**Hand-over note: research quadcopter drone**

I visited a company that sells teaching and research equipment to universities and labs from a catalogue. They want a ready-to-fly quadcopter drone of the 450 mm class, measured diagonally between the motors, for courses in autonomous flight, mapping and machine vision. They expect to sell about 150 a year. It is a premium product: buyers pay for capability and easy repair, but not for idle tooling.

What they need:

- It carries a 250 g experiment, up to 40 x 40 mm and 60 mm tall, that stays clear of the ground. Their experiments have four M3 screws on a 30.5 mm square and draw up to 1 A from the battery.
- It hovers for 12 minutes without an experiment. Take-off mass with one is at most 3 kg.
- The battery is 14.8 V, to suit the labs' chargers, and under 100 Wh, so that it may travel in an aircraft cabin. It is changed without tools.
- About 10 TOPS of computing on board. Computer and flight controller are reached by USB-C and Ethernet without opening the hull.
- A steadied camera looks from level to straight down and 100° to either side, and stays level while the aircraft tilts 20°.
- Heading is good to 1°, also beside steel structures that upset a compass.
- Students crash. A broken arm with its motor is swapped in the field without soldering, and cannot go on at the wrong corner.
- Students also land while drifting: allow 60 N sideways at one side of the landing gear.
- Lights tell left from right when seen from below.
- Outdoor use in dry weather.
- With its propellers off, it stands in a case of 450 x 450 x 400 mm inside.

# The design

## What 12 minutes and 100 Wh leave open

I budget 2,180 g without payload, so 2.43 kg with it. The pieces as drawn come to about 2.4 kg without it: 1.41 bought, 0.45 metal, laminate and boards, 0.4 printed, 0.14 screws and leads. Some 220 g must come out, at some cost in stiffness; where is to be worked out. The sums here take the budget. Four 10 x 4.5 inch propellers hover at about 6,000 rpm and 0.09 N m each. That is 4 x 0.09 x 628 rad/s = 226 W at the shafts, some 332 W from the battery, and 365 W with the electronics. Twelve minutes take 73 Wh.

At 14.8 V, a 5 Ah pack holds 74 Wh and would land flat. A 7 Ah pack holds 104 Wh, over the brief's limit, and would need an airline's approval in a cabin. The pack is therefore 6 Ah, 89 Wh.

The motors are 2216 outrunners of 900 rpm/V, rated 0.15 N m and 0.22 N m at peak. Hover with payload needs 0.10 N m. Full thrust takes 0.18 N m at 17 A. Thrust follows torque, so the rotors then lift about 2.18 x 0.18 / 0.09 = 4.4 kg, 1.8 times the loaded weight. For the structure I count the whole peak as thrust: 13 N a rotor.

## Choices that set the layout

| Question | Taken | Alternative | Why it loses |
|---|---|---|---|
| Arms | plug in, held by a collar | folding | with propellers off the aircraft is already 350 x 350 mm; a fold adds a joint and flexing phase wires |
| Battery | slides into a bay under the belly | between the frame plates | the pack is 44 high and the plates lie 22 apart |
| Heading | two satellite antennas on side masts, 323 apart | two on the hull, about 240 apart at most, corner to corner | a 5 mm error between them gives 0.9° on the masts, 1.2° on the hull |
| Camera drive | direct brushless motors | geared servos | gear play shows in the picture |
| Hull | printed | moulded | 150 a year do not carry the moulds |

The motors lie 318 mm apart, which leaves 64 mm between propellers. Their discs end 32 mm short of the masts' plane. The masts stay up in the case: the aircraft is 327 mm high.

## Flight loads pass the skin by

Two 2 mm laminate plates, 22 mm apart, hold the arm sockets between them. A rotor's 13 N acts 148 mm outside a socket's outer screws: 13 x 0.148 = 1.9 N m, or about 80 N in the plane of each plate. In flight, the printed skin, 1.6 mm thick, mainly keeps its shape and guides air.

## An arm that fits only its own corner

Each arm is a 16 x 14 carbon tube with a bonded, pinned ferrule. An M20 x 1 collar draws the ferrule against the socket. One connector carries three motor phases, the light and an antenna lead.

Two dogs on the ferrule enter slots in the socket. They lie 90, 115, 140 or 165° apart, one angle for each corner. The dogs are 8 mm long, and the collar covers only 7.5 mm of thread. An arm at the wrong corner stops 8 mm out, where the collar cannot catch and the contacts do not meet.

In the nylon pod, the motor is screwed to an aluminium disc, so its screws clamp metal on metal. Two flats and two spring pins hold the disc.

## Landing with drift

A sideways 60 N at the ground acts 153 mm below the top of the leg: 9.2 N m. Each carbon leg slides onto an aluminium spigot screwed under the lower plate. Where a flat cuts into its shank, the spigot sees about 47 MPa, far below the yield of 6061-T6, at least 240 MPa. A block in the lower shell surrounds its head, and two ribs across the belly tie the left block to the right.

## Keeping the camera level

Pan, roll and tilt motors each give 0.004 N m rated and 0.01 N m peak, on two ball bearings each; a 683 bearing in the fork carries the camera's far side. I estimate 25 g on tilt, 44 g on roll and 60 g on pan. Rated torque holds these with the centre of mass 16 mm off the tilt axis, 9 mm off roll, and 13 mm off pan at 30° of lean. Balance to a millimetre or two leaves most of it for motion. Four silicone dampers hang the unit under the nose.

## Current, heat and leads

While all rotors speed up, the battery gives 4 x 21 A plus about 4 A for the rest: 88 A. The pack allows 150 A, its fuse 125 A, the power board 95 A and the battery connector 90 A, or 120 A at peak. The board's 7 A of margin rests on estimated currents, so its heating is to be worked out and tested. Each speed controller channel takes 40 A.

The computer makes 12 W. A 40 mm fan draws air through the slotted top panel; at its free flow of 11 m³/h the air warms by 3 K. Slots and fins cut that flow; the chip's temperature on a hot day is still to be worked out. A tray round the fan keeps it from drawing its own exhaust.

Leads are tied to the frame's spacers. The camera's harness runs through the hollow motor shafts, and the coaxial leads of the satellite antennas run inside the masts.

## Pieces and how they are made

| Pieces | Material | Process, and what it asks |
|---|---|---|
| Shells, nose, motor pods, mast fittings, battery bay and case, camera arm, fork and case | PA12 | powder printing; 0.3 mm play in tube seats |
| Frame plates, autopilot tray, gimbal plate | phenolic laminate, 2 mm | routed; rounded inner corners |
| Arm, leg, skid and mast tubes | carbon fibre | bought, cut and drilled |
| Sockets, ferrules, collars, motor mounts, leg spigots, spacers | aluminium 6061-T6 | turned, most then milled |
| T-joints of the skids | aluminium 6061-T6 | milled |
| Propeller nuts | aluminium 7075-T6 | turned, left- and right-hand |
| Top panel, hatch | aluminium 5052-H32 | laser cut, anodised |
| Heat sink | aluminium 6063-T6 | sawn extrusion |
| Light lenses | acrylic | turned, polished |
| Power, autopilot and light boards | FR4 | reflow soldered |

Motors, propellers, speed controller, computer, radio, satellite receiver, camera module, cells and connectors are bought.

## Building and opening it

Leg spigots drop into the lower shell, and the lower plate with its sockets goes on top. The camera unit is built on the bench and enters through the chin whole. Bay, power electronics and masts follow, and the leads of arms, masts and camera are laid while the frame is open. Then come the upper plate, legs, upper shell and nose; arms, battery and propellers are last.

For service, two screws free each mast. It swings down on a friction hinge, and with four screws out from below, the upper shell lifts off.

## Check against the brief

| Target | Verdict |
|---|---|
| 450 mm class | met: 450 mm between motors |
| 250 g payload, 60 mm tall | size met: the mount lies 72 mm above ground; the outlet's fuse is 2 A, as one of 1 A would leave a steady draw of 1 A no margin; that draw is to be tested; the socket takes 5 A |
| 12 minutes of hover | to be tested, and at risk: a tenth more mass would take 83 of the 89 Wh, and the pieces now weigh that much |
| 3 kg with payload | 2.43 kg by budget, about 2.65 kg as drawn; to be weighed |
| 14.8 V, under 100 Wh, no tools | met: 89 Wh, two finger latches |
| 10 TOPS, outside ports | computing and USB-C met; Ethernet has the small ix socket, which needs an adapter, and the fit of its plug in the 13 x 7 mm window is to be tested |
| Camera travel | travel met: pan ±125°, roll ±50°, tilt 120° down and 80° up; clear view missed: the rod antenna under each front arm stands in the picture at about 73° of pan. Flat antennas inside the nylon hull must replace these two. Where they lie clear of the boards and the metal sockets, and how their leads part when the upper shell lifts off, is to be worked out; the range of the radio, and of the control receiver that shares its band, is then to be tested. From about 84° of pan the skids also cross the line of sight, some 40° down; and when the aircraft tilts 20° towards a front motor pod, the light under that pod just touches a level one. Shorter skids and a lower camera are to be worked out |
| Heading to 1° | 0.9° by estimate; to be tested, also beside steel, which reflects the satellites' signals |
| Arm swap | met: one hand-tightened collar, coded dogs |
| 60 N sideways | spigot sound; how plate, screws and printed block share the load is to be tested on the lightened parts |
| Left and right lights | met: red is left and green right, as in aviation; the other way round, a pilot who trusts that convention would steer the wrong way |
| Dry outdoor use | dry weather only, as the vents rule out rain; heat on a hot day not shown yet |
| Transport case | met: 350 x 350 x 327 mm |
| Premium cost | not costed |

Three more weak spots remain. At full pan, beyond the 100° asked, the bay's corner lies about 18° off the line of sight, so it enters a wide picture. A 60 mm payload cuts into the view of the optical flow sensor beside it, from about 11° off plumb; the sensor must move. Phenolic plates insulate the boards and let radio through, but are less stiff than carbon laminate; whether stiff enough is to be worked out with the lightening.

Open points, none of them in the model below yet:
- Weight: no release before it is down to the budget.
- Front antennas: no release without the flat ones.
- Views of camera and flow sensor: no release until both are cleared.

design.py (build123d, millimetres) builds the pieces and their assembly, and ends with product, the parts list, where each made piece names the folder of its shop programs. Its other words: bodies: what moves as one, the first standing still; joins: how the copies of a body hold; joints: a tree, each at 0 in the pose drawn; after: joints that move first; holds_by: the pair that keeps a setting, or hand, or load; stops: copies that meet at the end of a range; cables: drawn only; order: each copy with the way it comes from, and how far; show: about six seconds of the product at work; comes_out: pulls right out; limbs: a latch, tab or flap that bends as part of its piece; yearly: how many are made in a year; spec: the ratings, loads, sizes and flows of such a product; drives: what moves each axis; tools: tool points with their payload; balances: it walks, flies, swims or balances. Part 1 of 4:

FILE: design.py
"""Research quadcopter, 450 mm class. X forward, Y left, Z up; it stands on its skids."""
import functools
import math
from bisect import bisect
from itertools import accumulate

from build123d import *


# Rotors and arms. Along an arm, sizes run inboard from the motor's axis; heights count from the arm's axis.
DIAGONAL, ARM_Z, ARM_ANGLE = 450, 171, 48
MOTOR_XY = DIAGONAL / 2 / math.sqrt(2)
CORNERS = [(1, -1), (-1, 1), (1, 1), (-1, -1)]  # the first two rotors turn anticlockwise
TUBE_D, TUBE_BORE, SLEEVE_D = 16, 14, 18.6
BOND, LEAD_IN = 0.3, 0.4  # play of a printed seat and the chamfer at its mouth
PIN_HOLE, PIN_FIT = 2 + BOND, 2.02  # for bonded cross pins: printed, and reamed in metal and carbon
SPRING_FIT = 1.95  # hole that grips a slotted spring pin of 2
ARM_START, ARM_END = 16, 120
POD_D, POD_BORE, POD_LEDGE, POD_TOP, POD_LOW, POD_ROUND, POD_FLOOR = 31, 28.4, 26, 13, -11, 6, 2.5
POD_SLEEVE, POD_PIN, ROD_AT, ROD_HEAD, ROD_D, ROD_LOW, ROD_SPIGOT = 38.5, 26, 23, 16.8, 14, -93.5, 12
POD_BLEND, POD_DIMPLE, POD_DIMPLE_Z = 1.5, (4.5, 0.6), 1.5  # the dimple: across, deep
POD_VENT_R, POD_VENT_W, POD_VENT_ARC = 12, 1.8, 44  # the motor's air comes in round the lens
LENS_D, LENS_T, LENS_ROUND = 19, 2.2, 0.8
LENS_HOLE, LENS_SPIGOT, LIGHT_D, LIGHT_T = 16, 1.2, 21, 1.0
MOUNT_D, MOUNT_FLATS, MOUNT_T, MOUNT_Z, MOUNT_HOLE, MOUNT_NOTCH, MOUNT_PIN = 28, 26, 5, 2.5, 9, 7, 8
NOTCH_AT, NOTCH_ROUND = 7, 2.2  # way of the motor's leads and its air through mount and base
COLLAR_AT, COLLAR_L, COLLAR_D, COLLAR_RIB_D, COLLAR_RIBS, COLLAR_ROUND = 81.5, 21.5, 24.6, 26.2, 6, 4
COLLAR_FLUTE, COLLAR_FLANK = 30, 3.2  # degrees of a flute's floor, radius of its flanks
COLLAR_LIP, COLLAR_HOLE, COLLAR_M, COLLAR_PITCH, COLLAR_THREAD = 3, 16.4, 20, 1, 13
GLAND_D, GLAND_W, CORD = 17.6, 1.3, 1  # groove in the collar's lip; its O-ring, squeezed 20 %, keeps the collar from shaking loose
FERRULE_D, FERRULE_L, FERRULE_PIN, TUBE_SEAT = 18.6, 11, 5.5, 16.1
DOG_W, DOG_L, DOG_LEAD = 4, 8, 0.8  # the dogs enter before the contacts, and hold a wrong arm so far out that its collar cannot catch
ARM_CODES = {"Front right": 90, "Rear left": 115, "Front left": 140, "Rear right": 165}  # degrees from the top dog to the second
SOCKET_AT = COLLAR_AT + COLLAR_LIP + FERRULE_L
SOCKET_L, SOCKET_THREAD, SOCKET_NECK, SOCKET_BORE = 69.5, 7.5, 18.4, 13
SOCKET_SEAT, SOCKET_SLOT_W, SOCKET_SLOT_L, SLOT_LEAD = 26.5, DOG_W + 0.1, DOG_L + 0.3, 0.5
BLOCK_L, BLOCK_H, BLOCK_D, SOCKET_TAPS = 22, 22, 24.5, (52.5, 64.5)
ARM_CONTACTS, CONTACT_PCD, CONTACT_L, CONNECTOR_L = (2, 2, 2, 1, 2.5, 1), 7.2, 5, 8  # the arm's connector: three phases, two light leads and a coaxial one
PLUG_KEY, JACK_PIN, JACK_FLOAT = (2, 3), 5, 0.25  # notch in the tube that clocks the plug; the jack floats on a pin in the socket
STUB_AT, STUB_D, STUB_BLEND = COLLAR_AT + COLLAR_L + 0.6, 20.8, 14

# Motor 2216, bought complete and balanced. Heights count from the mounting face of its base.
MOTOR_Z = MOUNT_Z + MOUNT_T
MOTOR_HOLES = [(8, 45), (9.5, 135), (8, 225), (9.5, 315)]  # radius, angle: the standard 16 x 19 cross of M3
BASE_D, BASE_T, BASE_STEP_D, BASE_TUBE_D, BASE_H, BASE_BORE, BASE_NOTCH = 27, 4, 12.4, 11, 24.5, 7.8, 7
BEARING_684, BEARING_683 = (4, 9, 4), (3, 7, 3)  # bore, outside, width
BASE_SEAT = BEARING_684[1] - 0.01  # N7
STATOR_D, STATOR_Z, STATOR_H, SLOTS, POLES, AIR_GAP = 22, 7.5, 16, 12, 14, 0.25
BELL_D, RING_Z, RING_TOP, RING_BORE = 27.4, 5, 25.5, 25.4
BELL_TOP, BELL_ROUND, BELL_SEAT, BELL_HUB = 30, 2, 31, 11
BELL_SPIGOT, SPIGOT_D, BELL_BORE = 1.5, RING_BORE - 0.04, 23.6
BELL_WINDOWS, WINDOW_IN, WINDOW_OUT, WINDOW_ARC, WINDOW_ROUND = 3, 7, 11.6, 104, 1.6
SHAFT_D, SHAFT_LOW, SHAFT_STEP_D, SHAFT_COLLAR_D, SHAFT_COLLAR, BELL_FOOT = 4, -2, 5.4, 8, 26, 27.5
HUB_BORE, HUB_FLATS, HUB_SEAT = 6, 5.2, 35.5  # the propeller's 6 mm bore, the two flats that drive it, and where its seat ends
STUD_M, STUD_PITCH, STUD_TOP = 5, 0.8, 41.3
CLIP_D, CLIP_T, CLIP_OUT, CLIP_GROOVE, CLIP_Z = 3.2, 0.6, 7, 0.65, -0.7  # DIN 6799 3.2
HUB_H, NUT_NECK, NUT_NECK_L, NUT_D, NUT_H, NUT_RIM, NUT_TAP, NUT_DRILL = 5, 10.5, 2.5, 16, 8.5, 3, 6.5, 7.7
NUT_RING, NUT_GLAND = 6, (8, 0.8)  # an O-ring in this recess, squeezed 20 % on the hub, keeps the nut from shaking loose
PROP_D, PROP_PITCH, PROP_RISE, PROP_TURNS = 254, 114, 6, (52, 48, 8, 6)  # 10 x 4.5 inch
PROP_CHORDS = [(4, 6), (11, 10), (20, 17), (32, 25), (48, 28), (68, 26), (90, 21), (110, 15), (122, 9.5), (PROP_D / 2, 4)]

# Hull: rows of x, half width, bottom, top.
HULL = [(-118, 48, 160, 191), (-116, 53, 156.5, 194), (-111, 58, 153, 197.5), (-102, 62.5, 150.5, 201), (-85, 66, 148.5, 204.5), (-60, 67, 148, 207),
        (-30, 67, 148, 207), (0, 67, 148, 207), (30, 67, 148, 207), (60, 67, 148, 207), (85, 66, 148.5, 206.5), (105, 64, 150, 204.5),
        (117, 61.5, 152, 201), (125, 58, 155, 198), (129, 54.5, 157.5, 195), (130.5, 51.5, 159, 193)]
FULLNESS, WALL, NOSE_X, NOSE_SPLIT, NOSE_LOW = 5, 1.6, HULL[-1][0], 121, 157
SPINE = [(-106, 19), (-76, 25.5), (-45, 28.6), (-10, 29.5), (30, 29.5), (76, 28.5)]  # x, half width at its top
SPINE_TOP, SPINE_LOW, SPINE_LEAN, SPINE_ROUND, SPINE_BACK, SPINE_FRONT = 218, 196, 0.6, 4, -80.5, 64.5
FIN_PITCH, FIN_T, FIN_TOP, FIN_ENDS = 5.45, 1.4, 213.5, [(106, 203.5)] * 2 + [(118.5, 199.8)] * 3  # x, z of their tips, from the middle out
PANEL_X, PANEL_L, PANEL_W, PANEL_T, PANEL_ROUND, PANEL_SCREWS = 9.5, 99, 49, 1.5, 4, (89.5, 39.5)
VENT_L, VENT_W, VENT_PITCH, VENT_SHORT, PANEL_HOLE, PANEL_HOLES = 13, 2.6, (16, 6.6), 8.5, 3, 26
HATCH_X, HATCH_L, HATCH_W, SMA_HOLE, SMA_M, SMA_FLATS = -61, 33, 33, 6.5, 6.35, 8  # SMA thread 1/4-36
NUB_X, NUB = -79.3, (2.4, 4, 1.6)  # behind the hatch
BRIDGE_W, BRIDGE_T, BRIDGE_WEB = 13, 2.4, 1  # the whip's jack and nut clamp the hatch to this bar
PLENUM_WALL = 1.2  # a tray under the panel fits round the fan, so that it cannot draw its own exhaust
TAIL_VENT, TAIL_VENT_PITCH, TAIL_VENT_Z, BELLY_VENT_X = (20, 2.6), 25, (163.5, 168, 174.5, 179), (-91, -82, -73)  # air for the radio
GRILLE_Z, GRILLE_W, GRILLE_H, GRILLE_ROWS, GRILLE_SLOT = 176, 99, 31, 6.55, 2.8
GRILLE_COLUMNS = [(8, 13), (23, 11), (36.5, 10.5)]  # y, length; the middle columns have an upright slot between two lying ones
NOSE_BOSSES, BOSS_RISE, BOSS_D, BOSS_END, NOSE_STUD = [(48.7, 196), (60, 176.5)], [(3, 4.2), (1.5, 0)], 8.6, 125.5, (53, 176.5)
CHIN = [(134.5, 76, 120.5, 25), (160, 64, 130.2, 32)]  # z, back, front, half width
POSTS, POST_D, POST_FOOT, TAB_X = [(x * 82, y * 50) for x, y in CORNERS], 8.6, 144, 30

# Landing gear
SKID_Y, SKID_L, CAP_D, CAP_L, CAP_WALL, LEG_ANGLE = 114, 221, 20, 18.5, 1.5, 21.5
SKID_Z, CAP_BORE = CAP_D / 2, 15.5  # the cap is stretched onto the tube
TEE_D, TEE_L, TEE_H, TEE_SLEEVE, TEE_BLEND, TEE_PIN = 18.6, 24, 21.5, 18.2, 2.5, 16
LEG_START, LEG_MOUTH, LEG_END, LEG_SOCKET_D, LEG_BLEND = 8.5, 135.5, 154, 19.4, 7  # along the leg, from the skid's axis
PEG_D, PEG_L, PEG_BORE, PEG_DRILL, PEG_HEAD, PEG_FLATS, PEG_UNDER = 13.9, 35, 8, 28, 34, (-7.5, 4.5), 0.5  # the leg slides onto a spigot under the lower plate
PEG_KEY_D, PEG_KEY, PEG_SCREW = 3, 2.5, 27  # its cross pin and the leg's screw, down from the tube's end
LEG_SCREWS = [(x * 12.5, y * 52) for x, y in CORNERS]
LEG_BLOCK = [(34, 149), (46, 149.6), (57, 151.4), (62.4, 154.6), (65.4, 159.2), (62, 159.2)]  # y, z: the block round the spigot's head ends within the hull's wall and the hinge's boss
BELLY_RIB, BELLY_RIB_PITCH, BELLY_BEAM = 6, 16, 8  # two ribs tie the leg blocks across the belly, and a beam ties each to two of the bay's screws

# Antenna masts: y, z on the left side
FACE_Y, BRACKET_W, BRACKET_LOW, BRACKET_TOP, BRACKET_ROUND, BRACKET_SCREWS = 67.3, 29, 160, 195.5, 3.5, (11, 192)
PAD_Y, SPOT_Y = 63.2, 66.2  # its seat on the hull, and the seat of its screws
MAST_MOUTH, MAST_ANGLE, MAST_D, MAST_BORE, MAST_SLEEVE, MAST_SEAT, MAST_FREE = (86.7, 192.7), 41.5, 10, 8, 13.4, 14, 67.5
DOME, DOME_D = (70.5, 188), 11
KNUCKLE_CHAMFER = 1
KNUCKLE_R, HINGE_PIN_AT, HINGE_PIN_L, HINGE_BOSS, FOLD = 2.7, 5.5, 16, (4.6, 43), 90  # a sunk friction hinge swings it clear of the upper shell
PIVOT = (FACE_Y - KNUCKLE_R, BRACKET_LOW + KNUCKLE_R)
ROOT_SECTIONS = [(FACE_Y - 0.5, 177.4, 0, 22, 23.2), (71.5, 177.3, 12, 17, 22.9), (77, 183, 28, 14.2, 16.6), (82.5, 188.9, 39, 13.1, 13.6),
        (*MAST_MOUTH, MAST_ANGLE, 12.8, 12.9)]  # y, z, lean, width, height
GNSS_Y, ELBOW_D, ELBOW_LOW, ELBOW_TOP, CUP_H, CUP_SPIGOT, GNSS_D, GNSS_TOP = 161.5, 26.5, 237.5, 266, 18, 5, 24, 327
WHIP_H, SMA_POCKET = 76, (12.5, 2)  # the collar under the cup that keeps its jack from turning

# Frame
PLATE_T = 2
LOWER_Z, UPPER_Z = ARM_Z - BLOCK_H / 2 - PLATE_T, ARM_Z + BLOCK_H / 2
DECK_Z, TOP_Z = LOWER_Z + PLATE_T, UPPER_Z + PLATE_T
PLATE_EDGE = [(119, 22), (108, 36), (72, 41), (66, 58), (-66, 58), (-72, 41), (-108, 38)]
SPACER_D, SPACER_TAP, SPACERS = 6, 7, [*[(x * 28, y * 53) for x, y in CORNERS], (108, 27), (108, -27), (-101, 33), (-101, -33)]
LOWER_WINDOWS = [(62, 0, 22, 32), (0, 0, 20, 20), (-77, 0, 44, 28)]  # x, y, length, width
UPPER_WINDOWS = [(12, 0, 44, 36), (57, 0, 18, 30), (-59, 0, 30, 30), (-26, 0, 12, 36), (-14, 42, 20, 16), (-14, -42, 20, 16)]
TIE_BUNDLE, TIE_Z = 7.4, 171  # a spacer and the leads that are tied to it
CLEAR_M3, CLEAR_M2, POST_H, POST_FLATS, BOARD_T = 3.4, 2.4, 8, 5.5, 1.6
DAMPER_H, DAMPER_D, DAMPER_NECK, DAMPER_HEAD = 10, 9, 5, (7.5, 1.2)

# Electronics
STACK = 30.5  # the standard hole square of speed controllers and autopilots
ESC_S, POWER_X, POWER_L, POWER_W, POWER_HOLES = 46, 69, 56, 52, (48, 36)
BOARD_HOLE, WIRE_HOLE = 3.2, 3.75
BATTERY_PADS, ESC_PADS, PAD_PITCH = -5.5, -23.5, 14  # on the power board, like its plugs
POWER_PLUGS = {"left lights": (-14.5, 22), "payload": (-5.5, 22), "gimbal": (2.5, 22), "autopilot": (13, 22), "right lights": (-14.5, -22), "radio": (-5.5, -22), "computer": (11, -22)}
PILOT_X, PILOT_S, TRAY_DAMPERS, TRAY_EAR = -56, 50, (46, 44), 6
PILOT_PLUGS = {"power": (0, 6.2), "speed controller": (0, -6.8), "RTK": (90, -5.5), "gimbal": (90, 6.1), "receiver": (180, -5.5), "USB": (180, 6.1),
        "computer": (270, 6.1), "flow": (270, -5.5)}  # the way each faces, place along that edge
LIGHT_PADS = (5.6, 3.6)  # x and pitch of the two wire holes
COMPUTER_X, COMPUTER_L, COMPUTER_W, COMPUTER_HOLES, COMPUTER_SHIFT = 10.5, 85, 56, (58, 49), 10
CHIP_X, CHIP_S, CHIP_H, PAD_T = 18, 15, 2, 0.4  # the thermal pad of 0.5, squeezed 20 %
SINK_L, SINK_W, SINK_BASE, SINK_H, SINK_HOLE = 52, 40, 2, 8, 2.8
SINK_FIN, SINK_PITCH, SINK_FINS, SINK_EDGE = 1, 2.8, 11, 2.5  # the fan's screws pass between the thin fins and the thick one at each edge
FAN_S, FAN_T, FAN_HOLES, FAN_BORE, FAN_HUB, FAN_SINK = 40, 10, 32, 38, 20, 2.5
COMPUTER_Z = TOP_Z + POST_H
SINK_Z = COMPUTER_Z + BOARD_T + CHIP_H + PAD_T
FAN_TOP = SINK_Z + SINK_H + FAN_T
RADIO_X, RADIO, RADIO_HOLES = -75, (70, 55, 16), (60, 45)
RTK_X, RTK, RTK_HOLES = 100, (40, 30.5, 15), (33, 24)  # it lies across, and leaves 21 mm for plugs before the computer's sockets
PORTS_X, PORTS, PORT_HOLES = -107.5, (16, 54, 5), [(4, 10), (4, -10)]  # data ports in the tail
PORT_Y, PORT_WINDOW = (-20, 0, 20), (13, 7)  # USB-C of computer and autopilot, and Ethernet; the windows pass a USB-C plug's body of 12.35 x 6.5
LINK, RECEIVER, GIMBAL_BOARD = (40, 17, 9), (18, 30, 6), (28, 17, 6)

# Battery and its bay
BAY_BACK, BAY_FRONT, BAY_W, BAY_LOW, BAY_TOP, BAY_ROUND, BAY_PLAY = -35, 62, 76, 77, 147.5, 3, 0.3
BAY_RIBS = [((6, 126), (30, 85)), ((30, 85), (54, 126)), ((18, 104), (42, 104))]  # x, z of both ends
BAY_VENT, BAY_VENT_PITCH, BAY_VENT_Z, GRIP_PITCH = (9, 46), 51, 112, 6.3
BAY_SCREW_X, BAY_SCREW_Y = (-27, 30), 31
BAY_SCREWS = [(x, y) for x in BAY_SCREW_X for y in (-BAY_SCREW_Y, BAY_SCREW_Y)]
BATTERY_BACK, BATTERY_FRONT, BATTERY_TOP = -60, 51, 138
CASE_W, CASE_LOW = BAY_W - 2 * (WALL + BAY_PLAY), BAY_LOW + WALL + BAY_PLAY
LATCH_END, LATCH_Z, LATCH_H, END_SCREW, BAND = -57, 113, 22, (-52, 85), (130, 135)
LATCH_ROOT, LATCH_T, LATCH_WAIST, LATCH_SWING = -6, 3, (-27, 1.8), 4.6  # it thins to its waist (x, thickness), and bends so many degrees
BARB_X, BARB_H, BARB, BARB_L, BARB_PLAY = -31, 12, 1.3, 4.5, 0.5  # BARB: how deep it catches
CASE_VENTS, CASE_VENT = (23, 28), (3, 36)  # behind the bay's cooling slots
NOSE_LEAD, MOUTH_LEAD, KEY_Y, KEY = 1.5, 0.8, 10, 3  # chamfers of case and bay, and the rib that stops an upturned battery at the mouth
RUNNER_Y, RUNNER_W, SNUG, SNUG_X = 26, 4, 0.1, 36  # the case lies on two runners; from SNUG_X on, ramps close its play to SNUG
FOAM, FOAM_Z, FOAM_FITTED = (4, 20, 14), 92, 2.8  # this pad keeps the barbs against their windows
PACK, PACK_X, BMS, FUSE = (100, 58, 44), -3, (98, 54, 7), (10, 12.5, 6.7)
PACK_Z = CASE_LOW + WALL
BMS_TOP = PACK_Z + PACK[2] + BOARD_T
SOCKET_H, SOCKET_PITCH, PLUG_PITCH, POLE_PITCH, FLOW_LEAD = 9, 29, 16, 8, (BAY_FRONT - 6, -13)
PLUG_Z = BMS_TOP + SOCKET_H / 2  # the power button lies as high
PLUG_BOSS, PLUG_EYE, PLUG_WASHER = (4, WALL + 0.1), 5.7, (2.7, 8, 0.8)  # the plug floats on two bosses in O-rings, squeezed 15 %
PAYLOAD_X, PAYLOAD_Z, OUTLET_AT, OUTLET = -4, BAY_LOW - 5, (55.7, 16.5), (6, 11, 9)  # four M3 on the 30.5 square, and a power outlet
FLOW_AT, FLOW = (39, -17.5), (43, 35, 6.5)

# Gimbal. Sizes count from where its pan and roll axes cross.
GIMBAL_X, GIMBAL_Z, TILT_X = 100.5, 98, 11
GIMBAL_PLATE_S, GIMBAL_DAMPERS, GROMMET = 34, 25, (12, 8, 16, 2)  # grommet of the harness: hole, bore, flange, its thickness
SERVO_D, SERVO_H, SERVO_BORE, SERVO_PCD, SERVO_FLOOR = 17.5, 9, 4, 10, 2.5  # SERVO_FLOOR: the wall under its screws
GIMBAL_PLATE_Z = LOWER_Z - DAMPER_H - PLATE_T
PAN_LOW, PAN_TOP, PAN_BACK, PAN_T, PAN_W = 21.5, GIMBAL_PLATE_Z - SERVO_H - GIMBAL_Z, -28.5, 5, 13
PAN_ROUND = 4.5  # the fork passes under this edge of the hub at full roll
PAN_RANGE, ROLL_RANGE, TILT_RANGE, OVERRUN = (-125, 125), (-50, 50), (-120, 80), 3  # the controller's limits; hard stops lie so much further
PAN_POST, PAN_LUG = 12.6, (9.4, 14, 2, 4)  # radius of the stop post; the lug's radii, and its reach below and above the hub's top
TILT_STOP, TILT_GROOVE = 6.3, (2.6, 3)  # radius of the stop pin; width and depth of its groove in the idler's hub
TILT_STOP_AT = 180 + sum(TILT_RANGE) / 2  # degrees from ahead, upward: the groove is centred behind
FORK_BACK = PAN_BACK + PAN_T + SERVO_H
FORK_T, FORK_H, FORK_OUT, CHEEK_D, COVER_T = 5, 16, 28.5, 21, 1
CAMERA_S, CAMERA_ROUND, CAMERA_BACK, CAMERA_FRONT, BEZEL_L, OPTIC_D = 26, 7, 19.5, 9, 5, 14
MODULE_S, MODULE_L, MODULE_BACK, IMU, CAMERA_SINK = 16, 14, -11, (1.6, 12, 12), (14, 6)
FORK_IN, IDLER_SEAT = CAMERA_S / 2 + 0.5 + SERVO_H, (BEARING_683[1] + 0.03, BEARING_683[2] + 0.8)  # the idler's seat is reamed; its pin is bonded in line with it

UP, DOWN = (Align.CENTER, Align.CENTER, Align.MIN), (Align.CENTER, Align.CENTER, Align.MAX)
CUT, FLIP = Mode.SUBTRACT, Rot(180, 0, 0)
ALONG_X, ALONG_Y = Rot(0, 90, 0), Rot(-90, 0, 0)  # turn a piece's z onto x or y


def polar(radius, angle):
    return radius * math.cos(math.radians(angle)), radius * math.sin(math.radians(angle))


def way(place, *direction):
    """A direction of that place, in the product's axes."""
    return [round(v, 5) for v in (place * Pos(*direction)).position - place.position]


def grid(length, width, x=0):
    """The four corners of a hole pattern."""
    return [(x + a * length / 2, b * width / 2) for a, b in CORNERS]


def outline(points, plane=Plane.XZ):
    """A sketch of straight sides; a third number rounds that corner. On XZ it is the half section of a turned shape."""
    with BuildSketch() as flat:
        with BuildLine():
            Polyline(*[p[:2] for p in points], close=True)
        make_face()
        for p in points:
            if len(p) > 2:
                fillet(flat.vertices().sort_by_distance((*p[:2], 0))[0], p[2])
    return plane * flat.sketch


def turned(points):
    """A half section revolved about z, to be added at the current locations."""
    return Solid.revolve(outline(points).face(), 360, Axis.Z)


def seat(d, depth):
    """What is cut away for a round seat that runs along +z from its mouth, with a lead-in."""
    return turned([(0, 0), (d / 2 + LEAD_IN, 0), (d / 2, LEAD_IN), (d / 2, depth), (0, depth)])


def blend(builder, radius, near, reach):
    """Rounds the seams where two round shapes meet, about a point."""
    fillet([e for e in builder.edges() if e.geom_type not in (GeomType.LINE, GeomType.CIRCLE) and (e.center() - Vector(near)).length < reach], radius)


def ring(bore, outside, low, high):
    return outline([(bore / 2, low), (outside / 2, low), (outside / 2, high), (bore / 2, high)])


# Places
ARMS = [Location((x * MOTOR_XY, y * MOTOR_XY, ARM_Z), (0, 0, math.degrees(math.atan2(-y * polar(1, ARM_ANGLE)[1], -x * polar(1, ARM_ANGLE)[0])))) for x, y in CORNERS]
MOTORS = [arm * Pos(0, 0, MOTOR_Z) for arm in ARMS]
HUBS = [Location(motor.position, (0, 0, turn)) for motor, turn in zip(MOTORS, PROP_TURNS)]
SIDES = [Rot(0, 0, 0), Rot(0, 0, 180)]  # left, right
LEGS = [side * Location((0, SKID_Y, SKID_Z), (LEG_ANGLE, 0, 0)) for side in SIDES]
SHOULDERS = [leg * Pos(0, 0, LEG_END) for leg in LEGS]
MAST = Location((0, *MAST_MOUTH), (MAST_ANGLE - 90, 0, 0))  # z runs up the mast from the mouth of its root
HINGES = [side * Pos(0, *PIVOT) * ALONG_X for side in SIDES]
SOCKET_SCREWS = [tuple((arm * Pos(SOCKET_AT + s, 0, 0)).position)[:2] for arm in ARMS for s in SOCKET_TAPS]


# ---------------------------------------------------------------- hull
def hull_section(x, half, low, top, count=36):
    """A superellipse across X, widest at the height of the arms."""
    full = lambda v: math.copysign(abs(v) ** (2 / FULLNESS), v)
    turns = [polar(1, k / 2 - 90) for k in range(721)]
    fine = [Vector(x, half * full(c), ARM_Z + (top - ARM_Z if s > 0 else ARM_Z - low) * full(s)) for c, s in turns]
    run = [0, *accumulate((b - a).length for a, b in zip(fine, fine[1:]))]
    spots = [(bisect(run, s := run[-1] * k / count) - 1, s) for k in range(count)]
    points = [fine[i] + (fine[i + 1] - fine[i]) * ((s - run[i]) / (run[i + 1] - run[i])) for i, s in spots]
    return Wire([Edge.make_spline(points, periodic=True, parameters=list(range(count + 1)))])


def hull_body(inset=0):
    middle, reach = (HULL[0][0] + NOSE_X) / 2, (NOSE_X - HULL[0][0]) / 2
    return Solid.make_loft([hull_section(x - inset * (x - middle) / reach, half - inset, low + inset, top - inset) for x, half, low, top in HULL])


def spine_body(inset=0):
    top, low = SPINE_TOP - inset, SPINE_LOW - 2 * inset
    with BuildPart() as spine:
        sections = []
        for x, half in SPINE:
            crown, foot = half - inset * 0.6, half - inset * 0.6 + SPINE_LEAN * (top - low)
            sections.append(outline([(-foot, low), (foot, low), (crown, top, SPINE_ROUND - inset), (-crown, top, SPINE_ROUND - inset)], Plane.YZ.offset(x)))
        loft(sections)
        back, front = SPINE_BACK + inset / 3, SPINE_FRONT - inset
        side = [(back - 23, top - 17), (back - 23, low - 1), (front + 7, low - 1), (front, top + 1), (back + 6, top + 1), (back, top - 0.8, 8)]
        extrude(outline(side), 60, both=True, mode=Mode.INTERSECT)
    return spine.part


def chin_body(inset=0):
    with BuildPart() as chin:
        for (z, back, front, half), lift in zip(CHIN, (inset, 2 * inset)):
            with BuildSketch(Plane.XY.offset(z + lift)), Locations(((back + front) / 2, 0)):
                RectangleRounded(front - back - 2 * inset + lift * 0.5, 2 * (half - inset) + lift * 0.4, 6 - inset)
        loft()
        fillet(chin.edges().group_by(Axis.Z)[0], 3 - inset)
    return chin.part


def boss_body(y, z, out, up):
    """A screw boss of the nose; it follows the hull outward and upward, and fades into it."""
    with BuildPart() as boss:
        for back, share, d in ((0, 0, BOSS_D), (5, 0.05, BOSS_D), (12, 0.42, BOSS_D), (21, 0.8, BOSS_D - 1.2), (33, 1, 3)):
            with BuildSketch(Plane.YZ.offset(BOSS_END - back)), Locations((y + out * share, z + up * share)):
                Circle(d / 2)
        loft()
    return boss.part


def fin_side(tip_x, tip_z):
    with BuildSketch() as fin:
        with BuildLine():
            crest = Line((SPINE_FRONT - 1, FIN_TOP), (SPINE_FRONT + 7, FIN_TOP))
            TangentArc(crest @ 1, (tip_x, tip_z), tangent=(1, 0))
            Polyline((tip_x, tip_z), (tip_x - 1, tip_z - 0.6), (102, 204), (SPINE_FRONT - 1, 205), crest @ 0)
        make_face()
    return Plane.XZ * fin.sketch


def bracket_sketch(play=0, above=0):
    """The outline of the left mast bracket on its seat."""
    low, top = BRACKET_LOW - play, BRACKET_TOP + above
    half, corner = BRACKET_W / 2 + play, BRACKET_ROUND + play
    return outline([(-half, low), (half, low), (half, top, corner), (-half, top, corner)], Plane.XZ.offset(-PAD_Y))


@functools.cache
def hull_skin():
    """The hollow skin from which both shells and the nose are cut."""
    with BuildPart() as skin:
        add(hull_body())
        with Locations(*[arm * Pos(STUB_AT, 0, 0) * ALONG_X for arm in ARMS]):
            Cylinder(STUB_D / 2, 50, align=UP)
        fillet([e for e in skin.edges().filter_by(GeomType.BSPLINE) if 50 < abs(e.center().X) < 100], STUB_BLEND)
        with Locations(*[leg * Location((0, 0, LEG_MOUTH), (0, 0, -90)) for leg in LEGS]):
            Cylinder(LEG_SOCKET_D / 2, 34, align=UP)
        fillet([e for e in skin.edges().filter_by(GeomType.BSPLINE) if abs(e.center().X) < 15 and abs(e.center().Y) > 40], LEG_BLEND)
        add([spine_body(), chin_body()])
        add(hull_body(WALL), mode=CUT)
        add([spine_body(WALL), chin_body(WALL)], mode=CUT)
        with Locations(*[arm * Pos(STUB_AT - 1, 0, 0) * ALONG_X for arm in ARMS]):
            Cylinder(SOCKET_NECK / 2 + 0.2, 48, align=UP, mode=CUT)
        with BuildPart():  # backing of the mast brackets
            with Locations(*[side * Pos(0, PAD_Y + 2.5, (BRACKET_LOW + BRACKET_TOP) / 2) for side in SIDES]):
                Box(BRACKET_W + 4, 10, BRACKET_TOP - BRACKET_LOW + 4)
            with Locations(*MAST_INSERTS):
                Cylinder(3.5, 6, align=DOWN)
            with Locations(*HINGES):
                Cylinder(*HINGE_BOSS)
            add(hull_body(WALL / 2), mode=Mode.INTERSECT)
        for side in SIDES:
            extrude(side * bracket_sketch(BOND, 0.7), 10, dir=way(side, 0, 1, 0), mode=CUT)
        with Locations(*HINGES):
            Cylinder(KNUCKLE_R + BOND + 0.1, BRACKET_W + 2 * BOND, mode=CUT)
        with Locations(*[side * MAST * Pos(0, 0, -32) for side in SIDES]):  # way of the antenna cables
            Cylinder(2, 22, mode=CUT)
        add([boss_body(s * y, z, s * out, up) for (y, z), (out, up) in zip(NOSE_BOSSES, BOSS_RISE) for s in (1, -1)])
    return skin.part


def nose_zone():
    return Solid.make_box(20, 160, 60, Plane((NOSE_SPLIT, -80, NOSE_LOW)))


NOSE_SCREWS = [Pos(BOSS_END - 2.4, s * y, z) * ALONG_X for y, z in NOSE_BOSSES for s in (1, -1)]
NOSE_INSERTS = [Pos(NOSE_SPLIT, s * y, z) * ALONG_X for y, z in NOSE_BOSSES for s in (1, -1)]
MAST_INSERTS = [side * Pos(s * BRACKET_SCREWS[0], PAD_Y, BRACKET_SCREWS[1]) * ALONG_Y for side in SIDES for s in (1, -1)]
PANEL_INSERTS = [Pos(x, y, SPINE_TOP - PANEL_T) for x, y in grid(*PANEL_SCREWS, PANEL_X)]


def tail_vents():
    with BuildSketch(Plane.YZ.offset(HULL[0][0])) as vents:
        with Locations(*[(0, z) for z in TAIL_VENT_Z]), GridLocations(TAIL_VENT_PITCH, 0, 3, 1):
            SlotOverall(*TAIL_VENT)
    return vents.sketch


def make_upper_shell():
    with BuildPart() as shell:
        add(hull_skin())
        split(bisect_by=Plane.XY.offset(ARM_Z), keep=Keep.TOP)
        add(nose_zone(), mode=CUT)
        mouth = [(-31, 208, 1), (31, 208, 1), (26.6, SPINE_TOP - 2.2, 2.5), (-26.6, SPINE_TOP - 2.2, 2.5)]
        extrude(outline(mouth, Plane.YZ.offset(SPINE_FRONT - 2)), 8, dir=(1, 0, 0), mode=CUT)
        for k, tip in enumerate(FIN_ENDS):
            for s in (1, -1):
                extrude(Pos(0, s * (k + 0.5) * FIN_PITCH) * fin_side(*tip), FIN_T / 2, both=True)
        with Locations((SPINE_FRONT + 11, 0, FIN_TOP + 0.5)), GridLocations(0, FIN_PITCH, 1, 2 * len(FIN_ENDS) - 1):  # air intake between the fins
            Box(28, FIN_PITCH - FIN_T - 0.4, 12, align=DOWN, mode=CUT)
        for x, length, width in ((PANEL_X, PANEL_L, PANEL_W), (HATCH_X, HATCH_L, HATCH_W)):
            with BuildSketch(Plane.XY.offset(SPINE_TOP - 0.8)), Locations((x, 0)):  # ledge
                RectangleRounded(length + 3, width + 3, PANEL_ROUND + 1.5)
            extrude(amount=-2.4)
            with BuildSketch(Plane.XY.offset(SPINE_TOP - PANEL_T)), Locations((x, 0)):
                RectangleRounded(length + 0.8, width + 0.8, PANEL_ROUND + 0.4)
            extrude(amount=3, mode=CUT)
            with BuildSketch(Plane.XY.offset(SPINE_TOP)), Locations((x, 0)):
                RectangleRounded(length - 5, width - 5, PANEL_ROUND)
            extrude(amount=-5, mode=CUT)
        with BuildSketch(Plane.XY.offset(SPINE_TOP - 3)), Locations((PANEL_X, 0)):  # plenum
            RectangleRounded(PANEL_L - 5 + 2 * PLENUM_WALL, PANEL_W - 5 + 2 * PLENUM_WALL, PANEL_ROUND + PLENUM_WALL)
        extrude(amount=FAN_TOP - 0.5 - PLENUM_WALL - (SPINE_TOP - 3))
        with BuildSketch(Plane.XY.offset(FAN_TOP - 0.5)), Locations((PANEL_X, 0)):
            RectangleRounded(PANEL_L - 5, PANEL_W - 5, PANEL_ROUND)
        extrude(amount=3, mode=CUT)
        with BuildSketch(Plane.XY.offset(FAN_TOP)), Locations((CHIP_X, 0)):
            RectangleRounded(FAN_S + 1.2, FAN_S + 1.2, 3)
        extrude(amount=-3, mode=CUT)
        extrude(tail_vents(), 3, mode=CUT)
        with BuildSketch(Plane.YZ.offset(HULL[0][0])), Locations(*[(y, TOP_Z + PORTS[2] / 2) for y in PORT_Y]):  # windows of the data ports
            RectangleRounded(*PORT_WINDOW, 2)
        extrude(amount=4, mode=CUT)
        with Locations((NUB_X, 0, SPINE_TOP)):
            Box(NUB[0], NUB[1], 2 * NUB[2])
        fillet([e for e in shell.edges() if e.center().Z > SPINE_TOP + NUB[2] - 0.1], 0.8)
        with Locations((HATCH_X, 0, SPINE_TOP - PANEL_T)):
            Box(BRIDGE_W, HATCH_W - 2, BRIDGE_T, align=DOWN)
            Cylinder((SMA_M + BOND) / 2, BRIDGE_T, align=DOWN, mode=CUT)
        with BuildSketch(Plane.XY.offset(SPINE_TOP - PANEL_T - BRIDGE_WEB)), Locations((HATCH_X, 0)):  # keeps the jack from turning
            RegularPolygon((SMA_FLATS + BOND) / 2, 6, major_radius=False)
        extrude(amount=-BRIDGE_T, mode=CUT)
        with Locations(*PANEL_INSERTS):
            Cylinder(3.5, 5.5, align=DOWN)
        with BuildPart():  # screw posts, which end within the wall
            with Locations(*[(x, y, ARM_Z) for x, y in POSTS]):
                Cylinder(POST_D / 2, SPINE_TOP - ARM_Z, align=UP)
            add(hull_body(WALL / 2), mode=Mode.INTERSECT)
        with Locations(*[(x, y, ARM_Z) for x, y in POSTS]):
            Cylinder(2, 7, align=UP, mode=CUT)
        with Locations(*PANEL_INSERTS, *NOSE_INSERTS):
            Cylinder(1.5, 6, align=DOWN, mode=CUT)
        with Locations(*MAST_INSERTS):
            Cylinder(1.5, 5, align=DOWN, mode=CUT)
    return shell.part


def make_lower_shell():
    with BuildPart() as shell:
        add(hull_skin())
        split(bisect_by=Plane.XY.offset(ARM_Z), keep=Keep.BOTTOM)
        add(nose_zone(), mode=CUT)
        for side in SIDES:  # leg blocks and the tabs that locate the upper shell
            extrude(side * outline([*LEG_BLOCK, (LEG_BLOCK[-1][0], LOWER_Z), (LEG_BLOCK[0][0], LOWER_Z)], Plane.YZ), PEG_HEAD / 2 + 2, both=True)
            for x in (-TAB_X, TAB_X):
                extrude(side * outline([(66, 164), (66, ARM_Z - 0.4), (65.1, ARM_Z - 0.4), (65.1, ARM_Z + 3), (63.7, ARM_Z + 3), (63.7, 166)], Plane.YZ.offset(x)), 9, both=True)
        with BuildSketch(Plane.XY.offset(LOWER_Z)):  # ribs and beams take the legs' side loads
            with GridLocations(BELLY_RIB_PITCH, 0, 2, 1):
                Rectangle(BELLY_RIB, 2 * BAY_SCREW_Y)
            with Locations(*BAY_SCREWS[:2]):
                Rectangle(BAY_SCREW_X[1] - BAY_SCREW_X[0], BELLY_BEAM, align=(Align.MIN, Align.CENTER))
        extrude(amount=LEG_BLOCK[0][1] - LOWER_Z)
        with Locations(*[(x, y, BAY_TOP) for x, y in BAY_SCREWS]):
            Cylinder(4.5, LOWER_Z - BAY_TOP, align=UP)
            Cylinder(CLEAR_M3 / 2, LOWER_Z - BAY_TOP, align=UP, mode=CUT)
        with Locations(*[(x, y, POST_FOOT) for x, y in POSTS]):
            add(turned([(3.2, 0), (5.5, 0, 1), (8, 8.5), (POST_D / 2 + 0.3, 10), (POST_D / 2 + 0.3, ARM_Z - POST_FOOT), (0, ARM_Z - POST_FOOT), (0, 1), (3.2, 1)]))
            Cylinder(3.2, ARM_Z - 3 - POST_FOOT, align=UP, mode=CUT)
            Cylinder(CLEAR_M3 / 2, ARM_Z - POST_FOOT, align=UP, mode=CUT)
        for shoulder in SHOULDERS:  # the leg's spigot drops in from inside
            extrude(shoulder * Pos(0, 0, -BOND / 2) * spigot_head(BOND / 2), 20, dir=way(shoulder, 0, 0, 1), mode=CUT)
        with Locations(*HINGES):  # the hinge pins go in from inside, along the wall
            Cylinder(SPRING_FIT / 2, HINGE_BOSS[1], mode=CUT)
            with Locations(Location(), FLIP), Locations((0, 0, HINGE_BOSS[1] / 2)):
                Cylinder(PIN_HOLE / 2 + 0.1, HINGE_PIN_L + 1, align=UP, mode=CUT)
        with Locations(*[leg * Pos(0, 0, LEG_MOUTH) for leg in LEGS]):
            add(seat(TUBE_D + BOND, LEG_END - LEG_MOUTH + 16), mode=CUT)
        with BuildSketch(Plane.XY.offset(CHIN[0][0])), Locations((GIMBAL_X, 0)):  # the gimbal goes in and out whole
            RectangleRounded(GIMBAL_PLATE_S + 1, GIMBAL_PLATE_S + 1, 4.5)
        extrude(amount=WALL + 2, mode=CUT)
        extrude(tail_vents(), 3, mode=CUT)
        with BuildSketch(Plane.XY.offset(BAY_TOP)), Locations(*[(x, 0) for x in BELLY_VENT_X]), GridLocations(0, TAIL_VENT_PITCH, 1, 2):
            SlotOverall(*TAIL_VENT, rotation=90)
        extrude(amount=6, mode=CUT)
        with BuildSketch(Plane.XY.offset(BAY_TOP - 1)), Locations((54, 0)):  # way of the battery leads
            RectangleRounded(14, 30, 4)
        extrude(amount=6, mode=CUT)
    return shell.part


def make_nose():
    face = Plane.YZ.offset(NOSE_X).shift_origin((NOSE_X, 0, GRILLE_Z))
    with BuildPart() as nose:
        add(hull_skin())
        add(nose_zone(), mode=Mode.INTERSECT)
        with Locations(*[Pos(NOSE_X + 0.6, s * NOSE_STUD[0], NOSE_STUD[1]) * ALONG_X for s in (1, -1)]):
            add(turned([(0, 0), (3.5, 0, 1.2), (3.5, -6), (0, -6)]))
        with BuildSketch(face):  # the grille's field lies a little deeper
            RectangleRounded(GRILLE_W - 2, GRILLE_H, 12)
        extrude(amount=-0.4, mode=CUT)
        with BuildSketch(face):
            for column, (y, length) in enumerate(GRILLE_COLUMNS):
                rows = (-1.5, 1.5) if column == 1 else (-1.5, -0.5, 0.5, 1.5)
                with Locations(*[(s * y, k * GRILLE_ROWS) for s in (1, -1) for k in rows]):
                    SlotOverall(length, GRILLE_SLOT)
            with GridLocations(2 * GRILLE_COLUMNS[1][0], 0, 2, 1):
                SlotOverall(12, GRILLE_SLOT, rotation=90)
        extrude(amount=-3, mode=CUT)
        with Locations(*NOSE_SCREWS):
            Cylinder(2.3, 9, align=UP, mode=CUT)
            Cylinder(CLEAR_M2 / 2, 4, align=DOWN, mode=CUT)
    return nose.part


def panel_sketch():
    with BuildSketch() as panel:
        RectangleRounded(PANEL_L, PANEL_W, PANEL_ROUND)
        for row in range(-3, 4):
            for column in (-2.5, -1.5, -0.5, 0.5, 1.5, 2.5):
                length = VENT_SHORT if abs(row) == 3 and abs(column) > 2 else VENT_L
                if row or abs(column) > 1:
                    with Locations((column * VENT_PITCH[0] - math.copysign((VENT_L - length) / 2, column), row * VENT_PITCH[1])):
                        SlotOverall(length, VENT_W, mode=CUT)
        with GridLocations(PANEL_HOLES, 0, 2, 1):
            Circle(PANEL_HOLE / 2, mode=CUT)
    return panel.sketch


def make_top_panel():
    with BuildPart() as panel:
        extrude(panel_sketch(), PANEL_T)
        with Locations(*[(x, y, PANEL_T) for x, y in grid(*PANEL_SCREWS)]):
            CounterSinkHole(1.1, 2, counter_sink_angle=90)
    return panel.part


def make_hatch():
    with BuildPart() as hatch:
        with BuildSketch():
            RectangleRounded(HATCH_L, HATCH_W, PANEL_ROUND)
            Circle(SMA_HOLE / 2, mode=CUT)
        extrude(amount=PANEL_T)
    return hatch.part


# ---------------------------------------------------------------- frame
RTK_SCREWS, PORT_SCREWS = grid(*RTK_HOLES[::-1], RTK_X), [(PORTS_X + x, y) for x, y in PORT_HOLES]
LOWER_HOLES = {CLEAR_M3: [*SOCKET_SCREWS, *SPACERS, *LEG_SCREWS, *BAY_SCREWS, *grid(STACK, STACK), *grid(*POWER_HOLES, POWER_X), *grid(*RADIO_HOLES, RADIO_X)],
               DAMPER_NECK: grid(GIMBAL_DAMPERS, GIMBAL_DAMPERS, GIMBAL_X), GROMMET[0]: [(GIMBAL_X, 0)]}
UPPER_HOLES = {CLEAR_M3: [*SOCKET_SCREWS, *SPACERS, *grid(*COMPUTER_HOLES, COMPUTER_X), *RTK_SCREWS, *PORT_SCREWS], DAMPER_NECK: grid(*TRAY_DAMPERS, PILOT_X)}
TRAY_HOLES = {CLEAR_M3: grid(STACK, STACK), DAMPER_NECK: grid(*TRAY_DAMPERS)}
SERVO_HOLES = [polar(SERVO_PCD / 2, angle) for angle in (0, 120, 240)]
GIMBAL_HOLES = {CLEAR_M2: SERVO_HOLES, CLEAR_M3: [(-PAN_POST, 0)], DAMPER_NECK: [*grid(GIMBAL_DAMPERS, GIMBAL_DAMPERS), (0, 0)]}


def laminate_plate(edge, radius, holes, windows=()):
    with BuildPart() as plate:
        extrude(outline([(*p, radius) for p in edge], Plane.XY), PLATE_T, dir=(0, 0, 1))
        with BuildSketch():
            for x, y, length, width in windows:
                with Locations((x, y)):
                    RectangleRounded(length, width, 4)
            for d, places in holes.items():
                with Locations(*places):
                    Circle(d / 2)
        extrude(amount=PLATE_T, mode=CUT)
    return plate.part


def make_lower_plate():
    return laminate_plate(PLATE_EDGE + [(x, -y) for x, y in PLATE_EDGE[::-1]], 5, LOWER_HOLES, LOWER_WINDOWS)


def make_upper_plate():
    return laminate_plate(PLATE_EDGE + [(x, -y) for x, y in PLATE_EDGE[::-1]], 5, UPPER_HOLES, UPPER_WINDOWS)


def make_autopilot_tray():
    x, y = (size / 2 + TRAY_EAR for size in TRAY_DAMPERS)
    return laminate_plate([(x, y), (-x, y), (-x, -y), (x, -y)], TRAY_EAR, TRAY_HOLES, [(0, 0, 20, 40)])


def make_gimbal_plate():
    s = GIMBAL_PLATE_S / 2
    return laminate_plate([(s, s), (-s, s), (-s, -s), (s, -s)], 4, GIMBAL_HOLES)


def make_spacer():
    with BuildPart() as spacer:
        Cylinder(SPACER_D / 2, BLOCK_H, align=UP)
        chamfer(spacer.edges().filter_by(GeomType.CIRCLE), 0.3)
        Cylinder(2.5 / 2, BLOCK_H, align=UP, mode=CUT)
        with Locations((0, 0, 0), (0, 0, BLOCK_H - SPACER_TAP)):
            Cylinder(3 / 2, SPACER_TAP, align=UP, mode=CUT)
    return spacer.part


def dog_angles(corner):
    """About the arm, in the axes of ferrule and socket, whose -x is up."""
    return 180, 180 + ARM_CODES[corner]


def make_arm_socket(corner):
    """z runs inboard from the mouth; the plates lie on the faces across x."""
    neck_end, m, neck, half = SOCKET_L - BLOCK_L, COLLAR_M / 2, SOCKET_NECK / 2, SOCKET_SLOT_W / 2
    with BuildPart() as socket:
        revolve(outline([(TUBE_SEAT / 2 + 0.3, 0), (m - 0.7, 0), (m, 0.7), (m, SOCKET_THREAD - 0.8), (neck, SOCKET_THREAD), (neck, neck_end), (BLOCK_D / 2, neck_end),
                         (BLOCK_D / 2, SOCKET_L), (SOCKET_BORE / 2, SOCKET_L), (SOCKET_BORE / 2, SOCKET_SEAT), (TUBE_SEAT / 2, SOCKET_SEAT), (TUBE_SEAT / 2, 0.3)]), Axis.Z)
        with Locations((0, 0, SOCKET_L)):
            with GridLocations(BLOCK_H + 10, 0, 2, 1):
                Box(10, BLOCK_D, BLOCK_L, align=DOWN, mode=CUT)
        slot = [(half + SLOT_LEAD, 0), (half, SLOT_LEAD), (half, SOCKET_SLOT_L), (-half, SOCKET_SLOT_L), (-half, SLOT_LEAD), (-half - SLOT_LEAD, 0)]
        for angle in dog_angles(corner):
            extrude(Rot(0, 0, angle) * outline(slot, Plane.YZ), BLOCK_D, dir=(*polar(1, angle), 0), mode=CUT)
        with Locations(*[Pos(0, 0, z) * ALONG_X for z in SOCKET_TAPS]):
            Cylinder(3 / 2, BLOCK_D, mode=CUT)
        with Locations(Pos(0, 0, SOCKET_SEAT + JACK_PIN) * ALONG_X):
            Cylinder(PIN_FIT / 2, BLOCK_D, align=DOWN, mode=CUT)
    return socket.part


# ---------------------------------------------------------------- arms
def carbon_tube(d, bore, length, holes=()):
    """Bought ground outside, cut to length and drilled in one chucking. holes: place, diameter, depth."""
    with BuildPart() as tube:
        revolve(ring(bore, d, 0, length), Axis.Z)
        for place, size, depth in holes:
            with Locations(place):
                Cylinder(size / 2, depth, align=UP, mode=CUT)
    return tube.part


def make_arm_tube():
    """The pins of pod and ferrule and the plug's notch lie in one line on top, which sets the motor upright."""
    pins = [(Pos(0, 0, at - ARM_START) * Rot(0, -90, 0), PIN_FIT, TUBE_D) for at in (POD_PIN, COLLAR_AT + COLLAR_LIP + FERRULE_PIN)]
    with BuildPart() as arm:
        add(carbon_tube(TUBE_D, TUBE_BORE, ARM_END - ARM_START, [*pins, (Pos(0, 0, ROD_AT - ARM_START) * ALONG_X, 5, TUBE_D)]))
        with Locations((-TUBE_D / 2, 0, ARM_END - ARM_START)):
            Box(4, *PLUG_KEY, align=DOWN, mode=CUT)
    return arm.part


def make_ferrule(corner):
    half, tip = DOG_W / 2, FERRULE_L + DOG_L
    dog = [(half, 0), (half, tip - DOG_LEAD), (half - DOG_LEAD, tip), (DOG_LEAD - half, tip), (-half, tip - DOG_LEAD), (-half, 0)]
    with BuildPart() as ferrule:
        Box(2 * FERRULE_D, 2 * FERRULE_D, FERRULE_L, align=UP)
        for angle in dog_angles(corner):
            extrude(Rot(0, 0, angle) * outline(dog, Plane.YZ.offset(TUBE_D / 4)), TUBE_D / 2, dir=(*polar(1, angle), 0))
        Cylinder(FERRULE_D / 2, tip, align=UP, mode=Mode.INTERSECT)
        add(seat(TUBE_SEAT, tip), mode=CUT)
        with Locations(Pos(0, 0, FERRULE_PIN) * ALONG_X):
            Cylinder(PIN_FIT / 2, FERRULE_D, align=DOWN, mode=CUT)
    return ferrule.part


def collar_sketch():
    """Six grip ribs, with the cutter's radius at their flanks."""
    with BuildSketch() as section:
        Circle(COLLAR_RIB_D / 2)
        for k in range(COLLAR_RIBS):
            with BuildLine(mode=Mode.PRIVATE) as flute:
                CenterArc((0, 0), COLLAR_D / 2 + COLLAR_FLANK, (k + 0.5) * 360 / COLLAR_RIBS - COLLAR_FLUTE / 2, COLLAR_FLUTE)
            SlotArc(flute.edge(), 2 * COLLAR_FLANK, mode=CUT)
    return section.sketch

def make_collar():
    core = (COLLAR_M - COLLAR_PITCH) / 2
    with BuildPart() as collar:
        revolve(outline([(COLLAR_HOLE / 2, 0), (COLLAR_RIB_D / 2, 0, COLLAR_ROUND), (COLLAR_RIB_D / 2, COLLAR_L), (COLLAR_M / 2, COLLAR_L), (COLLAR_M / 2, COLLAR_L - COLLAR_THREAD),
                         (core, COLLAR_L - COLLAR_THREAD), (core, COLLAR_LIP), (COLLAR_HOLE / 2, COLLAR_LIP)]), Axis.Z)
        revolve(ring(COLLAR_HOLE - 1, GLAND_D, (COLLAR_LIP - GLAND_W) / 2, (COLLAR_LIP + GLAND_W) / 2), Axis.Z, mode=CUT)
        extrude(collar_sketch(), COLLAR_L, mode=Mode.INTERSECT)
    return collar.part


def o_ring(bore):
    with BuildPart() as seal:
        Torus((bore + CORD) / 2, CORD / 2)
    return seal.part


def contacts():
    return [((*polar(CONTACT_PCD / 2, 120 + 60 * k), 0), d) for k, d in enumerate(ARM_CONTACTS)]


def make_arm_plug():
    """z runs inboard from the end of the arm tube."""
    with BuildPart() as plug:
        Cylinder(TUBE_BORE / 2 - 0.1, CONNECTOR_L, align=DOWN)
        Cylinder(TUBE_D / 2 - 0.2, 1, align=UP)
        with Locations((0.3 - TUBE_BORE / 2, 0, 0)):
            Box(1, PLUG_KEY[0] - 0.06, PLUG_KEY[1] - 0.3, align=(Align.MAX, Align.CENTER, Align.MAX))
        for place, d in contacts():
            with Locations(place):
                add(turned([(0, 0), (d / 2, 0), (d / 2, CONTACT_L + 0.7), (d / 2 - 0.3, CONTACT_L + 1), (0, CONTACT_L + 1)]))
    return plug.part


def make_arm_jack():
    """z runs inboard from the shoulder in the arm socket."""
    with BuildPart() as jack:
        Cylinder(SOCKET_BORE / 2 - JACK_FLOAT, CONNECTOR_L, align=UP)
        Cylinder(TUBE_SEAT / 2 - JACK_FLOAT - 0.1, 0.6, align=DOWN)
        for place, d in contacts():
            with Locations(Pos(place) * Pos(0, 0, -0.6)):
                add(seat(d + 0.04, CONTACT_L + 0.6), mode=CUT)
        with Locations(Pos(-4.8, 0, JACK_PIN) * ALONG_X):
            Cylinder(1 + JACK_FLOAT - 0.05, 3, align=DOWN, mode=CUT)
    return jack.part


MOUNT_PINS = [side * Pos(0, POD_D / 2, MOUNT_Z + MOUNT_T / 2) * ALONG_Y for side in SIDES]


def make_pod():
    r, rod_top = POD_D / 2, POD_LOW - 0.5
    with BuildPart() as pod:
        revolve(outline([(0, POD_LOW), (r, POD_LOW, POD_ROUND), (r, POD_TOP, 0.5), (0, POD_TOP)]), Axis.Z)
        with Locations(ALONG_X):
            Cylinder(SLEEVE_D / 2, POD_SLEEVE, align=UP)
        blend(pod, POD_BLEND, (r, 0, 0), SLEEVE_D)
        with BuildPart() as head:  # the rod's head, blended into the sleeve
            with Locations(Pos(ROD_AT - ROD_HEAD / 2 - 2 * POD_BLEND, 0, 0) * ALONG_X):
                Cylinder(SLEEVE_D / 2, ROD_HEAD + 4 * POD_BLEND, align=UP)
            with Locations((ROD_AT, 0, 0)):
                Cylinder(ROD_HEAD / 2, -rod_top, align=DOWN)
            blend(head, POD_BLEND, (ROD_AT, 0, 0), SLEEVE_D)
        with Locations((ROD_AT, 0, 0)):
            Cylinder(ROD_SPIGOT / 2, 8 - rod_top, align=DOWN)
        with Locations(Pos(-r, 0, POD_DIMPLE_Z) * ALONG_X):
            Cone(POD_DIMPLE[0] / 2, 0.3, POD_DIMPLE[1], align=UP, mode=CUT)
        floor = POD_LOW + POD_FLOOR
        revolve(outline([(0, POD_LOW), (LENS_HOLE / 2 + LEAD_IN, POD_LOW), (LENS_HOLE / 2, POD_LOW + LEAD_IN), (LENS_HOLE / 2, floor), (POD_LEDGE / 2, floor, 2),
                (POD_LEDGE / 2, MOUNT_Z), (0, MOUNT_Z)]), Axis.Z, mode=CUT)
        with Locations(ALONG_X):
            Cylinder(TUBE_BORE / 2, POD_SLEEVE, align=UP, mode=CUT)
            with Locations(Pos(0, 0, POD_SLEEVE) * FLIP):
                add(seat(TUBE_D + BOND, POD_SLEEVE - ARM_START), mode=CUT)
        with Locations(Pos(0, 0, POD_TOP) * FLIP):
            add(seat(POD_BORE, POD_TOP - MOUNT_Z), mode=CUT)
        for side in SIDES:  # two pads key the mount and take its pins
            pad = [(MOUNT_FLATS / 2, MOUNT_Z), (POD_BORE / 2 + 0.2, MOUNT_Z), (POD_BORE / 2 + 0.2, MOTOR_Z - 0.3), (MOUNT_FLATS / 2 + LEAD_IN, MOTOR_Z - 0.3),
                    (MOUNT_FLATS / 2, MOTOR_Z - 0.3 - LEAD_IN)]
            extrude(side * outline(pad, Plane.YZ), 5.3, both=True)
        with Locations((ROD_AT, 0, 0)):
            Cylinder(3, 30, align=DOWN, mode=CUT)
        with Locations((POD_PIN, 0, 0)):
            Cylinder(SPRING_FIT / 2, SLEEVE_D, align=UP, mode=CUT)
        with Locations(*MOUNT_PINS):
            Cylinder(SPRING_FIT / 2, 4, align=DOWN, mode=CUT)
        with BuildSketch(Plane.XY.offset(POD_LOW)):
            for angle in (90, 180, 270):
                with BuildLine(mode=Mode.PRIVATE) as vent:
                    CenterArc((0, 0), POD_VENT_R, angle - POD_VENT_ARC / 2, POD_VENT_ARC)
                SlotArc(vent.edge(), POD_VENT_W)
        extrude(amount=POD_FLOOR + 2, mode=CUT)
    return pod.part


def make_lens():
    with BuildPart() as lens:
        spigot = (LENS_HOLE - BOND) / 2
        revolve(outline([(0, -LENS_T), (LENS_D / 2, -LENS_T, LENS_ROUND), (LENS_D / 2, 0), (spigot, 0), (spigot, LENS_SPIGOT), (0, LENS_SPIGOT)]), Axis.Z)
    return lens.part


def make_light_board():
    with BuildPart() as board:
        Cylinder(LIGHT_D / 2, LIGHT_T, align=UP)
    return board.part


def make_rod_antenna():
    length = POD_LOW - 0.5 - ROD_LOW
    with BuildPart() as rod:
        socket = (ROD_SPIGOT + BOND) / 2
        revolve(outline([(0, -length), (ROD_D / 2, -length, 1), (ROD_D / 2, -13.5), (ROD_HEAD / 2, -9.5), (ROD_HEAD / 2, 0), (socket + LEAD_IN, 0), (socket, -LEAD_IN),
                (socket, -8.5), (0, -8.5)]), Axis.Z)
    return rod.part


# ---------------------------------------------------------------- motors
def make_motor_mount():
    with BuildPart() as mount:
        with BuildSketch():
            Circle(MOUNT_D / 2)
            Rectangle(2 * MOUNT_D, MOUNT_FLATS, mode=Mode.INTERSECT)
            Circle(MOUNT_HOLE / 2, mode=CUT)
            with PolarLocations(NOTCH_AT + MOUNT_D / 2, 2):
                RectangleRounded(MOUNT_D, MOUNT_NOTCH, NOTCH_ROUND, mode=CUT)
            with Locations(*[polar(*hole) for hole in MOTOR_HOLES]):
                Circle(CLEAR_M3 / 2, mode=CUT)
        extrude(amount=MOUNT_T)
        revolve(outline([(MOUNT_D / 2 - 0.3, 0), (MOUNT_D / 2, 0), (MOUNT_D / 2, 0.3)]), Axis.Z, mode=CUT)
        with Locations(Pos(0, 0, MOUNT_T / 2) * ALONG_Y):  # driven on into this hole, the pins let the motor out
            Cylinder(SPRING_FIT / 2, MOUNT_D, mode=CUT)
    return mount.part


def make_motor_base():
    race, tube, low, high = BASE_SEAT / 2, BASE_TUBE_D / 2, BEARING_684[2], BASE_H - BEARING_684[2]
    with BuildPart() as base:
        revolve(outline([(race + 0.3, 0), (BASE_D / 2, 0), (BASE_D / 2, BASE_T), (BASE_STEP_D / 2, BASE_T), (BASE_STEP_D / 2, STATOR_Z), (tube, STATOR_Z),
                (tube, BASE_H - 0.3), (tube - 0.3, BASE_H),
                         (race + 0.3, BASE_H), (race, BASE_H - 0.3), (race, high), (BASE_BORE / 2, high), (BASE_BORE / 2, low), (race, low), (race, 0.3)]), Axis.Z)
        with BuildSketch():
            with Locations(*[polar(*hole) for hole in MOTOR_HOLES]):
                Circle(3 / 2)
            with PolarLocations(NOTCH_AT + BASE_D / 2, 4):  # the leads leave by one of four cooling notches
                RectangleRounded(BASE_D, BASE_NOTCH, NOTCH_ROUND)
        extrude(amount=BASE_T, mode=CUT)
    return base.part


def make_stator():
    with BuildPart() as stator:
        with BuildSketch(Plane.XY.offset(STATOR_Z)):
            Circle(STATOR_D / 2)
            Circle(STATOR_D / 2 - 0.8, mode=CUT)
            with PolarLocations(STATOR_D / 2, SLOTS, 180 / SLOTS):
                Rectangle(3, 1.4, mode=CUT)
            with PolarLocations(8.4, SLOTS):
                Rectangle(4, 1.5)
            Circle(6.8)
            Circle(BASE_TUBE_D / 2 + 0.02, mode=CUT)
        extrude(amount=STATOR_H)
    return stator.part


def make_windings():
    with BuildPart() as coils:
        for k in range(SLOTS):
            with BuildSketch(Plane.YZ.rotated((0, 0, k * 360 / SLOTS)).offset(7)), Locations((0, STATOR_Z + STATOR_H / 2)):
                RectangleRounded(3.5, STATOR_H + 3, 1.2)
                Rectangle(1.5, STATOR_H, mode=CUT)
            extrude(amount=3)
        revolve(ring(14.6, 17, STATOR_Z - 2, STATOR_Z - 1), Axis.Z)  # the links from coil to coil
    return coils.part


def make_magnet_ring():
    with BuildPart() as rotor:
        revolve(ring(RING_BORE, BELL_D, RING_Z, RING_TOP), Axis.Z)
        with BuildSketch(Plane.XY.offset(STATOR_Z)):
            Circle(RING_BORE / 2 + 0.2)
            Circle(STATOR_D / 2 + AIR_GAP, mode=CUT)
            with PolarLocations(RING_BORE / 2, POLES):
                Rectangle(4, 1, mode=CUT)
        extrude(amount=STATOR_H)
    return rotor.part
